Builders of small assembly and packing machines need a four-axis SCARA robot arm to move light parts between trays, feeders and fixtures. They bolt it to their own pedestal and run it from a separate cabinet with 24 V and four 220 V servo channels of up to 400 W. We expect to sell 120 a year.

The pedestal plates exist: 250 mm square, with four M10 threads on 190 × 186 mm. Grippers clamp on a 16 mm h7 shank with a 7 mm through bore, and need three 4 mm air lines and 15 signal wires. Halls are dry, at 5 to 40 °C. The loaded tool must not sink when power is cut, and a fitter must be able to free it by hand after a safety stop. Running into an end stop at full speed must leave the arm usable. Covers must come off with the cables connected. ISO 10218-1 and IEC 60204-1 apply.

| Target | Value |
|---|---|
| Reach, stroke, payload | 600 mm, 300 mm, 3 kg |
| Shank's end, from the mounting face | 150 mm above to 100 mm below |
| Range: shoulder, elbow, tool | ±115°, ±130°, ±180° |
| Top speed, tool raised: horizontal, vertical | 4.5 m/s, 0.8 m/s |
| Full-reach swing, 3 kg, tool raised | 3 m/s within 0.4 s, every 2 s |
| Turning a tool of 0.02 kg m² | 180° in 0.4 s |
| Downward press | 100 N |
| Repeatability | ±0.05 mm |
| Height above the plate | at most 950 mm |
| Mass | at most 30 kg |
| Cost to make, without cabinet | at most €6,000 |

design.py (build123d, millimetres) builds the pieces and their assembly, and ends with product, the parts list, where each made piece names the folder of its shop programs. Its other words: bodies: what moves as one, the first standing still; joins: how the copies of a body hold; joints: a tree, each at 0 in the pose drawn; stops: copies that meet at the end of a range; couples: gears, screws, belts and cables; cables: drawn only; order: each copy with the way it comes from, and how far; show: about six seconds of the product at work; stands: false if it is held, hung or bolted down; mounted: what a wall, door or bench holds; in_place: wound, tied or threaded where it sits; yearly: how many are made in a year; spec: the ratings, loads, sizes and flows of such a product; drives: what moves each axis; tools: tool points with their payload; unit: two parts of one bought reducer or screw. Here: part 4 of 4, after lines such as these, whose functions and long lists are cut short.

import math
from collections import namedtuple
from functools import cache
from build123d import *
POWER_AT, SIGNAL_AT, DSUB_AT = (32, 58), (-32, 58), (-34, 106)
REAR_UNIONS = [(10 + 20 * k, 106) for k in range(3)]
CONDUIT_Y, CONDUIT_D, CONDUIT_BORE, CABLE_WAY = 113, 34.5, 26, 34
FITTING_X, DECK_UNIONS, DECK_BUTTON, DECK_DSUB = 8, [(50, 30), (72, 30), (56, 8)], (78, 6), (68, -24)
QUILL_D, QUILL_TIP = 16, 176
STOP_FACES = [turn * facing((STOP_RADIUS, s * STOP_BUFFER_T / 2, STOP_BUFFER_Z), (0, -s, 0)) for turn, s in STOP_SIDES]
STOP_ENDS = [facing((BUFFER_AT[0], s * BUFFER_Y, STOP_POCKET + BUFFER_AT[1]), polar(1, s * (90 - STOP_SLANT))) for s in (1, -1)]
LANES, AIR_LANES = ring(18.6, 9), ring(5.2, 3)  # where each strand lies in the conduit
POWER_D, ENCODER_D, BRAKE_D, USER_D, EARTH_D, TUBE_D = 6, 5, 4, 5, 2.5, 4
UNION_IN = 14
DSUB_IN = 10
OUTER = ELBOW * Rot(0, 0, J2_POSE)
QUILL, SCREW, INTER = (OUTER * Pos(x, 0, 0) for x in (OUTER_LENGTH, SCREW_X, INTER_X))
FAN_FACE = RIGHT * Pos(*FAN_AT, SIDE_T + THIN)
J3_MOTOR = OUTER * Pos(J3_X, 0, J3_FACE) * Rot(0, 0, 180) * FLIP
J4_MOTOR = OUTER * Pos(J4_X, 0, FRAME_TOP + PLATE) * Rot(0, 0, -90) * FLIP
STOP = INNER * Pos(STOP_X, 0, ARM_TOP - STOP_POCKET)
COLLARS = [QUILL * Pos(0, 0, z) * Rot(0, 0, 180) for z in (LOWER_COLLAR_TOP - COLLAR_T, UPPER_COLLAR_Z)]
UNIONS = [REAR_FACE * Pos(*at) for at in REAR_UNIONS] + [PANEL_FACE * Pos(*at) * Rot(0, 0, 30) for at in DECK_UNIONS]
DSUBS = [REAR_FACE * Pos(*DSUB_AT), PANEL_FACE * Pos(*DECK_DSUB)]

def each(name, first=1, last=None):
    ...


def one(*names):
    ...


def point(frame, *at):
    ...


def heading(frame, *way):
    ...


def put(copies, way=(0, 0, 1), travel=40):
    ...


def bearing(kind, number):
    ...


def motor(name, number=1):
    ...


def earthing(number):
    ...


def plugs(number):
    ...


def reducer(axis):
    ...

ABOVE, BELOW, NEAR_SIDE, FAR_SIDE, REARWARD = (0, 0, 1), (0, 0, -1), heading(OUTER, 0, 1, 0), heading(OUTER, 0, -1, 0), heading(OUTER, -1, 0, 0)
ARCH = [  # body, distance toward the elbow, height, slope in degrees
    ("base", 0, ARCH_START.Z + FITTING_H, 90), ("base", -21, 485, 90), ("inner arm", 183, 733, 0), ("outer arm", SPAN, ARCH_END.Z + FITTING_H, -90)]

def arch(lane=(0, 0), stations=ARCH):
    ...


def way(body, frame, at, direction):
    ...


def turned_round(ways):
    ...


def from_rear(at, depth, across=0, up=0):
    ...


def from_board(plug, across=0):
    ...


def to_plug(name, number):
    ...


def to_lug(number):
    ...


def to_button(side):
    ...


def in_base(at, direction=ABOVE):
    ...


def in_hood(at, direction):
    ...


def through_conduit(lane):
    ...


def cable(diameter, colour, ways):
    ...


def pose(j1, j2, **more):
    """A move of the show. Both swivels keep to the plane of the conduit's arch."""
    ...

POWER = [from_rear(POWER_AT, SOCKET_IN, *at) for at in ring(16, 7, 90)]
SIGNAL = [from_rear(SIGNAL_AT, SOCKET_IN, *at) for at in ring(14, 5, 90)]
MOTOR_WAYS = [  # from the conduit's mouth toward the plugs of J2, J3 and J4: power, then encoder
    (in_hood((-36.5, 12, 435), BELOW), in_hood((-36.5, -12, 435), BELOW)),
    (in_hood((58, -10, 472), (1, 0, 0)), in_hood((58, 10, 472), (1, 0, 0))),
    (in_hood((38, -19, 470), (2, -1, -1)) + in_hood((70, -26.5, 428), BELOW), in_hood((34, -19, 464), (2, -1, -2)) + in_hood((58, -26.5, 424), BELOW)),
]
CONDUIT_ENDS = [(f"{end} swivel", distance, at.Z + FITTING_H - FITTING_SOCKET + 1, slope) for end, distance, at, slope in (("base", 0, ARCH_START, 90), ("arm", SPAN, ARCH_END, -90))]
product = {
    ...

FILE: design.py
    # Rails, all from the cabinet, whose two-channel stop circuit cuts the four drives and its brake output:
    #   motor phases 220 V, by the power socket: J1 2.8 A (8.0 peak), J2 1.6 A (3.5), J3 1.6 A (4.8), J4 1.1 A (3.3), a drive and a 4 x 0.75 mm2 cable each
    #     the drives of J1 and J2 are limited to these currents, which give their reducers' ratings; the cabinet has the mains breaker, and each drive trips on overload
    #     on every stop, also when the mains fail, the drives of J1 and J2 first brake their motors and free them at standstill
    #   24 V 0.5 A, which stays on after a stop and, from the cabinet's battery, for an hour after the mains fail, by the power socket to the battery board: fan 0.08 A, lamp and brake button 0.3 A behind a 0.5 A fuse
    #   the cabinet's brake output, 24 V 0.3 A, by the same cable and a blocking diode; diode and 33 V suppressor across the coil let the brake close in 20 ms
    #     the brake's cable has a third core with the fused 24 V: while the guarded button on the user panel is held, the quill can be moved by hand
    #   5 V 0.6 A and serial data, by the signal socket: a shielded cable from each drive's input to its encoder
    #   3.6 V 0.2 mA from the cell on the battery board, through a blocking diode and 100 ohms, to the signal socket's backup pins, and on to the four encoders
    #   earth from the power socket to lugs on the connector plate, the foot, the base top, into which the earth bolt is screwed, and the outer frame
    #   15 user lines (24 V 1 A) and three air tubes from the rear plate to the user panel
    # Heat: the fan cools J1's motor. The other three and the brake lose about 45 W, which leaves through the aluminium frame and hood and the filler's vents.
    # A strand is a whole cable with its cores, or a tube. The first is the conduit, which turns on its two swivels; its corrugations are left out, as is the slack of the fan's leads
    "cables": [
        cable(CONDUIT_D, "#17171b", arch(stations=[CONDUIT_ENDS[0], *ARCH, CONDUIT_ENDS[1]])),
        cable(POWER_D, "orange", POWER[0] + in_base((-14, 36.5, 150)) + to_plug("Motor plug", 1)),
        cable(ENCODER_D, "black", SIGNAL[0] + in_base((14, 36.5, 150)) + to_plug("Encoder plug", 1)),
        *[cable(POWER_D, "orange", POWER[k + 1] + in_base((-30 + 7 * k, 88, 115)) + through_conduit(LANES[2 * k]) + MOTOR_WAYS[k][0] + to_plug("Motor plug", k + 2)) for k in range(3)],
        *[cable(ENCODER_D, "black", SIGNAL[k + 1] + in_base((16 + 7 * k, 88, 115)) + through_conduit(LANES[2 * k + 1]) + MOTOR_WAYS[k][1] + to_plug("Encoder plug", k + 2)) for k in range(3)],
        cable(BRAKE_D, "grey", from_board("brake") + through_conduit(LANES[6]) + in_hood((48, 0, 470), (1, 0, 0)) + to_button(-1)),
        cable(BRAKE_D, "grey", turned_round(to_button(1)) + to_plug("Brake plug", 1)),
        cable(USER_D, "grey", from_rear(DSUB_AT, DSUB_IN) + in_base((26, 103, 155)) + through_conduit(LANES[7]) + in_hood((40, -13, 478), (5, -2, 0)) + [way("outer arm", DSUBS[1], (0, 0, -DSUB_IN), ABOVE)]),
        cable(EARTH_D, "green", POWER[4] + in_base((-38, 96, 105)) + through_conduit(LANES[8]) + in_hood((37, -8, 440), BELOW) + to_lug(2)),
        cable(EARTH_D, "green", POWER[4] + to_lug(1)),
        cable(EARTH_D, "green", POWER[6] + to_lug(3)),
        cable(EARTH_D, "green", POWER[6] + in_base((-52, 85, 120)) + to_lug(4)),
        *[cable(TUBE_D, "blue", from_rear(REAR_UNIONS[k], UNION_IN) + in_base((-8 - 14 * k, 102, 150)) + through_conduit(AIR_LANES[k]) + in_hood(((FITTING_X + x) / 2, y / 2, 479), (x - FITTING_X, y, 0))
                + [way("outer arm", UNIONS[3 + k], (0, 0, -UNION_IN), ABOVE)]) for k, (x, y) in enumerate(DECK_UNIONS)],
        cable(4, "red", POWER[5] + turned_round(from_board("supply"))),
        cable(3, "red", from_board("backup") + turned_round(SIGNAL[4])),
        *[cable(1.4, colour, from_board("fan", across) + [way("base", FAN_FACE, (across, 0, 0), ABOVE)]) for colour, across in (("red", -1.25), ("black", 1.25))],
    ],
    # The belts are endless: each is slipped over its pulleys while a plate or bracket is slid in, then tensioned
    "order": [
        put("Foot plate"),
        {"group": "right wall", "steps": [put("Right wall"), put("Wall dowel-1", BELOW), put("Wall dowel-3")]}, put("@right wall"),
        {"group": "left wall", "steps": [put("Left wall"), put("Wall dowel-2", BELOW), put("Wall dowel-4")]}, put("@left wall"),
        put("Front wall", (0, -1, 0)), put(each("Foot screw"), BELOW), put(each("Corner screw", 1, 2), (1, 0, 0)), put(each("Corner screw", 3), (-1, 0, 0)),
        put(each("Board spacer")), put("Battery board"), put(each("Board screw")), *map(put, earthing(1)),
        {"group": "shoulder drive", "steps": [
            put("Shoulder adapter"), put("Shaft seal-1", BELOW), put("J1 input O-ring"), put(reducer("J1")), put(each("J1 spline screw"), BELOW),
            {"group": "base top", "steps": [
                put("Shoulder stop"), *[put(f"Shoulder buffer-{k + 1}", heading(face, 0, 0, 1), 20) for k, face in enumerate(STOP_FACES)],
                put("Base top", BELOW), put(each("Buffer screw"), BELOW), *[put(part, BELOW) for part in earthing(4)]]},
            put("@base top", BELOW), put(each("Shoulder adapter screw"), BELOW), put(motor("Arm", 1), BELOW, 60), put(each("Arm motor screw", 1, 4), BELOW),
            put("Motor key-1", travel=50), put("Generator plate-1"), put(["Shaft end screw-1", *each("Generator screw", 1, 2)]), put(plugs(1), BELOW)]},
        put("@shoulder drive", travel=130), put(each("Top screw")),
        put("Conduit block"), put("Earth bolt washer"), put("Earth bolt"), put(each("Block screw")), put(["Conduit fitting-1", "Conduit swivel-1"]), put("Harness grommet-1", travel=50),
        {"group": "connector plate", "steps": [
            put("Connector plate"), put(one("Power socket", "Signal socket", "User socket-1"), (0, 1, 0)), put(each("Socket screw") + each("D-sub screw", 1, 2), (0, 1, 0)),
            *[put(part, (0, -1, 0)) for part in earthing(3)],
            *[step for k in (1, 2, 3) for step in (put(f"Air union-{k}", (0, 1, 0)), put(f"Union nut-{k}", (0, -1, 0)))]]},
        put("@connector plate", (0, 1, 0)), put(each("Rear screw"), (0, 1, 0)),
        {"group": "fan panel", "steps": [
            put("Fan panel"), put(["Fan frame", "Fan impeller"], (1, 0, 0)), put("Fan guard", (1, 0, 0)), put(each("Fan screw"), (1, 0, 0)), put(each("Fan nut"), (-1, 0, 0))]},
        put("@fan panel", (1, 0, 0)), put("Earth lock washer-5", (1, 0, 0)), put(each("Panel screw", 1, 6), (1, 0, 0)),
        put("Vent panel", (-1, 0, 0)), put("Earth lock washer-6", (-1, 0, 0)), put(each("Panel screw", 7), (-1, 0, 0)),
        {"group": "inner arm", "steps": [
            put("Inner arm"), put("Arm floor", BELOW), put(each("Floor screw"), BELOW), put("Stop pin", BELOW), put("Stop pin screw", BELOW, 70), put("Elbow stop"), put(each("Elbow stop screw")),
            *[put(f"{name}-{k + 1}", heading(STOP * end, 0, 0, 1)) for k, end in enumerate(STOP_ENDS) for name in ("Elbow buffer", "Elbow buffer screw")]]},
        put("J1 output O-ring"), put("@inner arm", travel=60), put(each("J1 output screw")), put("Port plug-1"), put("Shoulder cap"), put(each("Cap screw")),
        {"group": "outer arm", "steps": [
            put("Outer frame"), put(each("Lift dowel", 1, 2)),
            {"group": "elbow reducer", "steps": [put("Elbow adapter"), put("Shaft seal-2"), put("J2 input O-ring", BELOW), put(reducer("J2"), BELOW), put(each("J2 spline screw"))]},
            put("@elbow reducer", BELOW), put(each("Neck screw")), *map(put, earthing(2)), put(each("Post stud")), put(each("Panel post")), put(motor("Arm", 2), travel=80), put(each("Arm motor screw", 5)),
            put("Motor key-2", BELOW, 50), put("Generator plate-2", BELOW), put(["Shaft end screw-2", *each("Generator screw", 3)], BELOW), put(plugs(2)),
            {"group": "nose", "steps": [
                put("Nose housing"), put(bearing("Nose", 1), travel=50), put("Outer spacer"), put("Inner spacer"), put(bearing("Nose", 2)),
                put("Nose retainer"), put(each("Nose retainer screw")), put("Spline sleeve", BELOW, 70)]},
            put("@nose", BELOW, 50), put(each("Nose screw"), BELOW), put("Output pulley"), put(each("Output pulley screw")),
            {"group": "intermediate", "steps": [
                put("Intermediate bracket"), put(bearing("Radial", 2), BELOW), put(bearing("Radial", 1), BELOW), put("Intermediate shaft"), put("E-clip-1", REARWARD, 20)]},
            put("@intermediate", travel=60), put("Intermediate key"), put("Intermediate pinion"), {"put": ["Second roll belt-1"], "in_place": "wound"}, put(each("Bracket screw"), BELOW),
            put("Intermediate pulley"), put("Shaft washer"), put("Intermediate screw"),
            {"group": "roll motor", "steps": [
                put(motor("Roll")), put("Roll motor plate", BELOW), put(each("J4 motor screw")), put("Roll motor pulley", BELOW), put("Roll set screw", heading(J4_MOTOR, 1, 0, 0), 15)]},
            put("@roll motor"), {"put": ["First roll belt-1"], "in_place": "wound"}, put(each("Motor plate screw", 1, 4)), put(plugs(4)),
            put(["Quill", "Spline nut"], BELOW, 520), put(each("Spline nut screw"), BELOW),
            *[step for k, side, travel in ((1, BELOW, 100), (2, ABOVE, 130)) for step in (
                put(f"Collar buffer-{k}", side, travel), put(f"Stop collar-{k}", side, travel), put(f"Collar screw-{k}", heading(COLLARS[0], 0, 1, 0)))],
            {"group": "lift", "steps": [
                put("Lift stand"), put(bearing("Thrust", 1)), put(bearing("Thrust", 2)), put("Bearing retainer-1"), put(each("Retainer screw", 1, 4)),
                {"group": "column", "steps": [put("Lift column"), put("Lift dowel-3", BELOW), put("Lift dowel-4")]}, put("@column"), put(each("Column screw", 1, 2), BELOW),
                {"group": "bridge", "steps": [
                    put("Lift bridge"), put(["Guide rail", "Guide runner"], FAR_SIDE), put(each("Runner screw"), NEAR_SIDE),
                    put(bearing("Thrust", 3)), put(bearing("Thrust", 4)), put("Bearing retainer-2"), put(each("Retainer screw", 5)),
                    put(["Ball screw", "Ball nut"], travel=430), put(each("Ball nut screw")),
                    {"group": "post", "steps": [put("Rail post"), put("Lift dowel-5", BELOW)]}, put("@post", FAR_SIDE), put(["Post end screw-1", *each("Rail screw")], FAR_SIDE)]},
                put("@bridge", travel=450), put(each("Post foot screw"), BELOW, 60), put("Screw key", heading(OUTER, 1, 0, 0)), put("Screw pulley", BELOW), put("Locknut-1", BELOW),
                put("Head plate"), put(each("Column screw", 3)), put(each("Post end screw", 2), FAR_SIDE), put(bearing("Radial", 3)), put("E-clip-2", REARWARD, 12)]},
            put("@lift", travel=430), put(each("Stand screw")), put("Locknut-2"),
            {"group": "lift motor", "steps": [
                put(motor("Lift")), put("Lift motor plate", BELOW), put(each("J3 motor screw")), put("Motor key-3", BELOW), put("Lift motor pulley", BELOW),
                put("Lift set screw", heading(J3_MOTOR, 1, 0, 0), 15)]},
            {"put": ["Lift belt-1"], "in_place": "wound"}, put("@lift motor"), put(each("Motor plate screw", 5)), put([*plugs(3), "Brake plug"]), put("J2 output O-ring", BELOW)]},
        put("@outer arm", travel=60), put(each("J2 output screw"), BELOW), put("Port plug-2", BELOW), put("Elbow cap", BELOW), put(each("Elbow cap screw"), BELOW),
        {"group": "user panel", "steps": [
            put("User panel"), *[step for k in (4, 5, 6) for step in (put(f"Air union-{k}"), put(f"Union nut-{k}", BELOW))], put("Brake button"), put("Button nut", BELOW),
            put("User socket-2"), put(each("D-sub screw", 3)), put(each("D-sub nut"), BELOW), put(["Conduit fitting-2", "Conduit swivel-2"]), put("Conduit locknut", BELOW), put("Harness grommet-2", BELOW)]},
        put("@user panel"), put(each("User panel screw")),
        # The harness goes in here. With the arm stretched, the conduit then passes through the gap in the hood's rear.
        {"group": "hood", "steps": [put("Hood"), put("Hood roof")]}, put("@hood", travel=470),
        put("Earth lock washer-7", FAR_SIDE), put(each("Hood screw")[::2], NEAR_SIDE), put(each("Hood screw")[1::2], FAR_SIDE),
        put("Hood filler", REARWARD, 50), put("Earth lock washer-8", REARWARD), put(each("Filler screw", 1, 2), REARWARD), put("Filler screw-3"),
        {"group": "quill cover", "steps": [put("Quill cover"), put("Cover cap")]}, put("@quill cover", travel=290), put("Earth lock washer-9"), put(each("Cover screw")), put(each("Foot bolt")),
    ],
    "show": [
        {"move": pose(35, -35, J4=90, fan=720), "seconds": 0.9},
        {"move": {"J3": -160, "fan": 1260}, "seconds": 0.6},
        {"move": {"J3": 0, "fan": 1800}, "seconds": 0.6},
        {"move": pose(150, -150, J4=-180, fan=2880), "seconds": 1.3},
        {"move": {"J3": -160, "J4": 180, "fan": 3600}, "seconds": 0.8},
        {"move": {"J3": 0, "fan": 4140}, "seconds": 0.6},
        {"move": pose(0, 0, J4=0, fan=5400), "seconds": 1.4},
    ],
    "stands": False,
    "mounted": ["Foot plate-1", *each("Foot bolt")],
    "spec": {"grams": 22000, "loads": [{"on": "Quill-1", "newtons": 100, "way": [0, 0, 1], "at": point(QUILL, 0, 0, QUILL_TIP)}]},
}
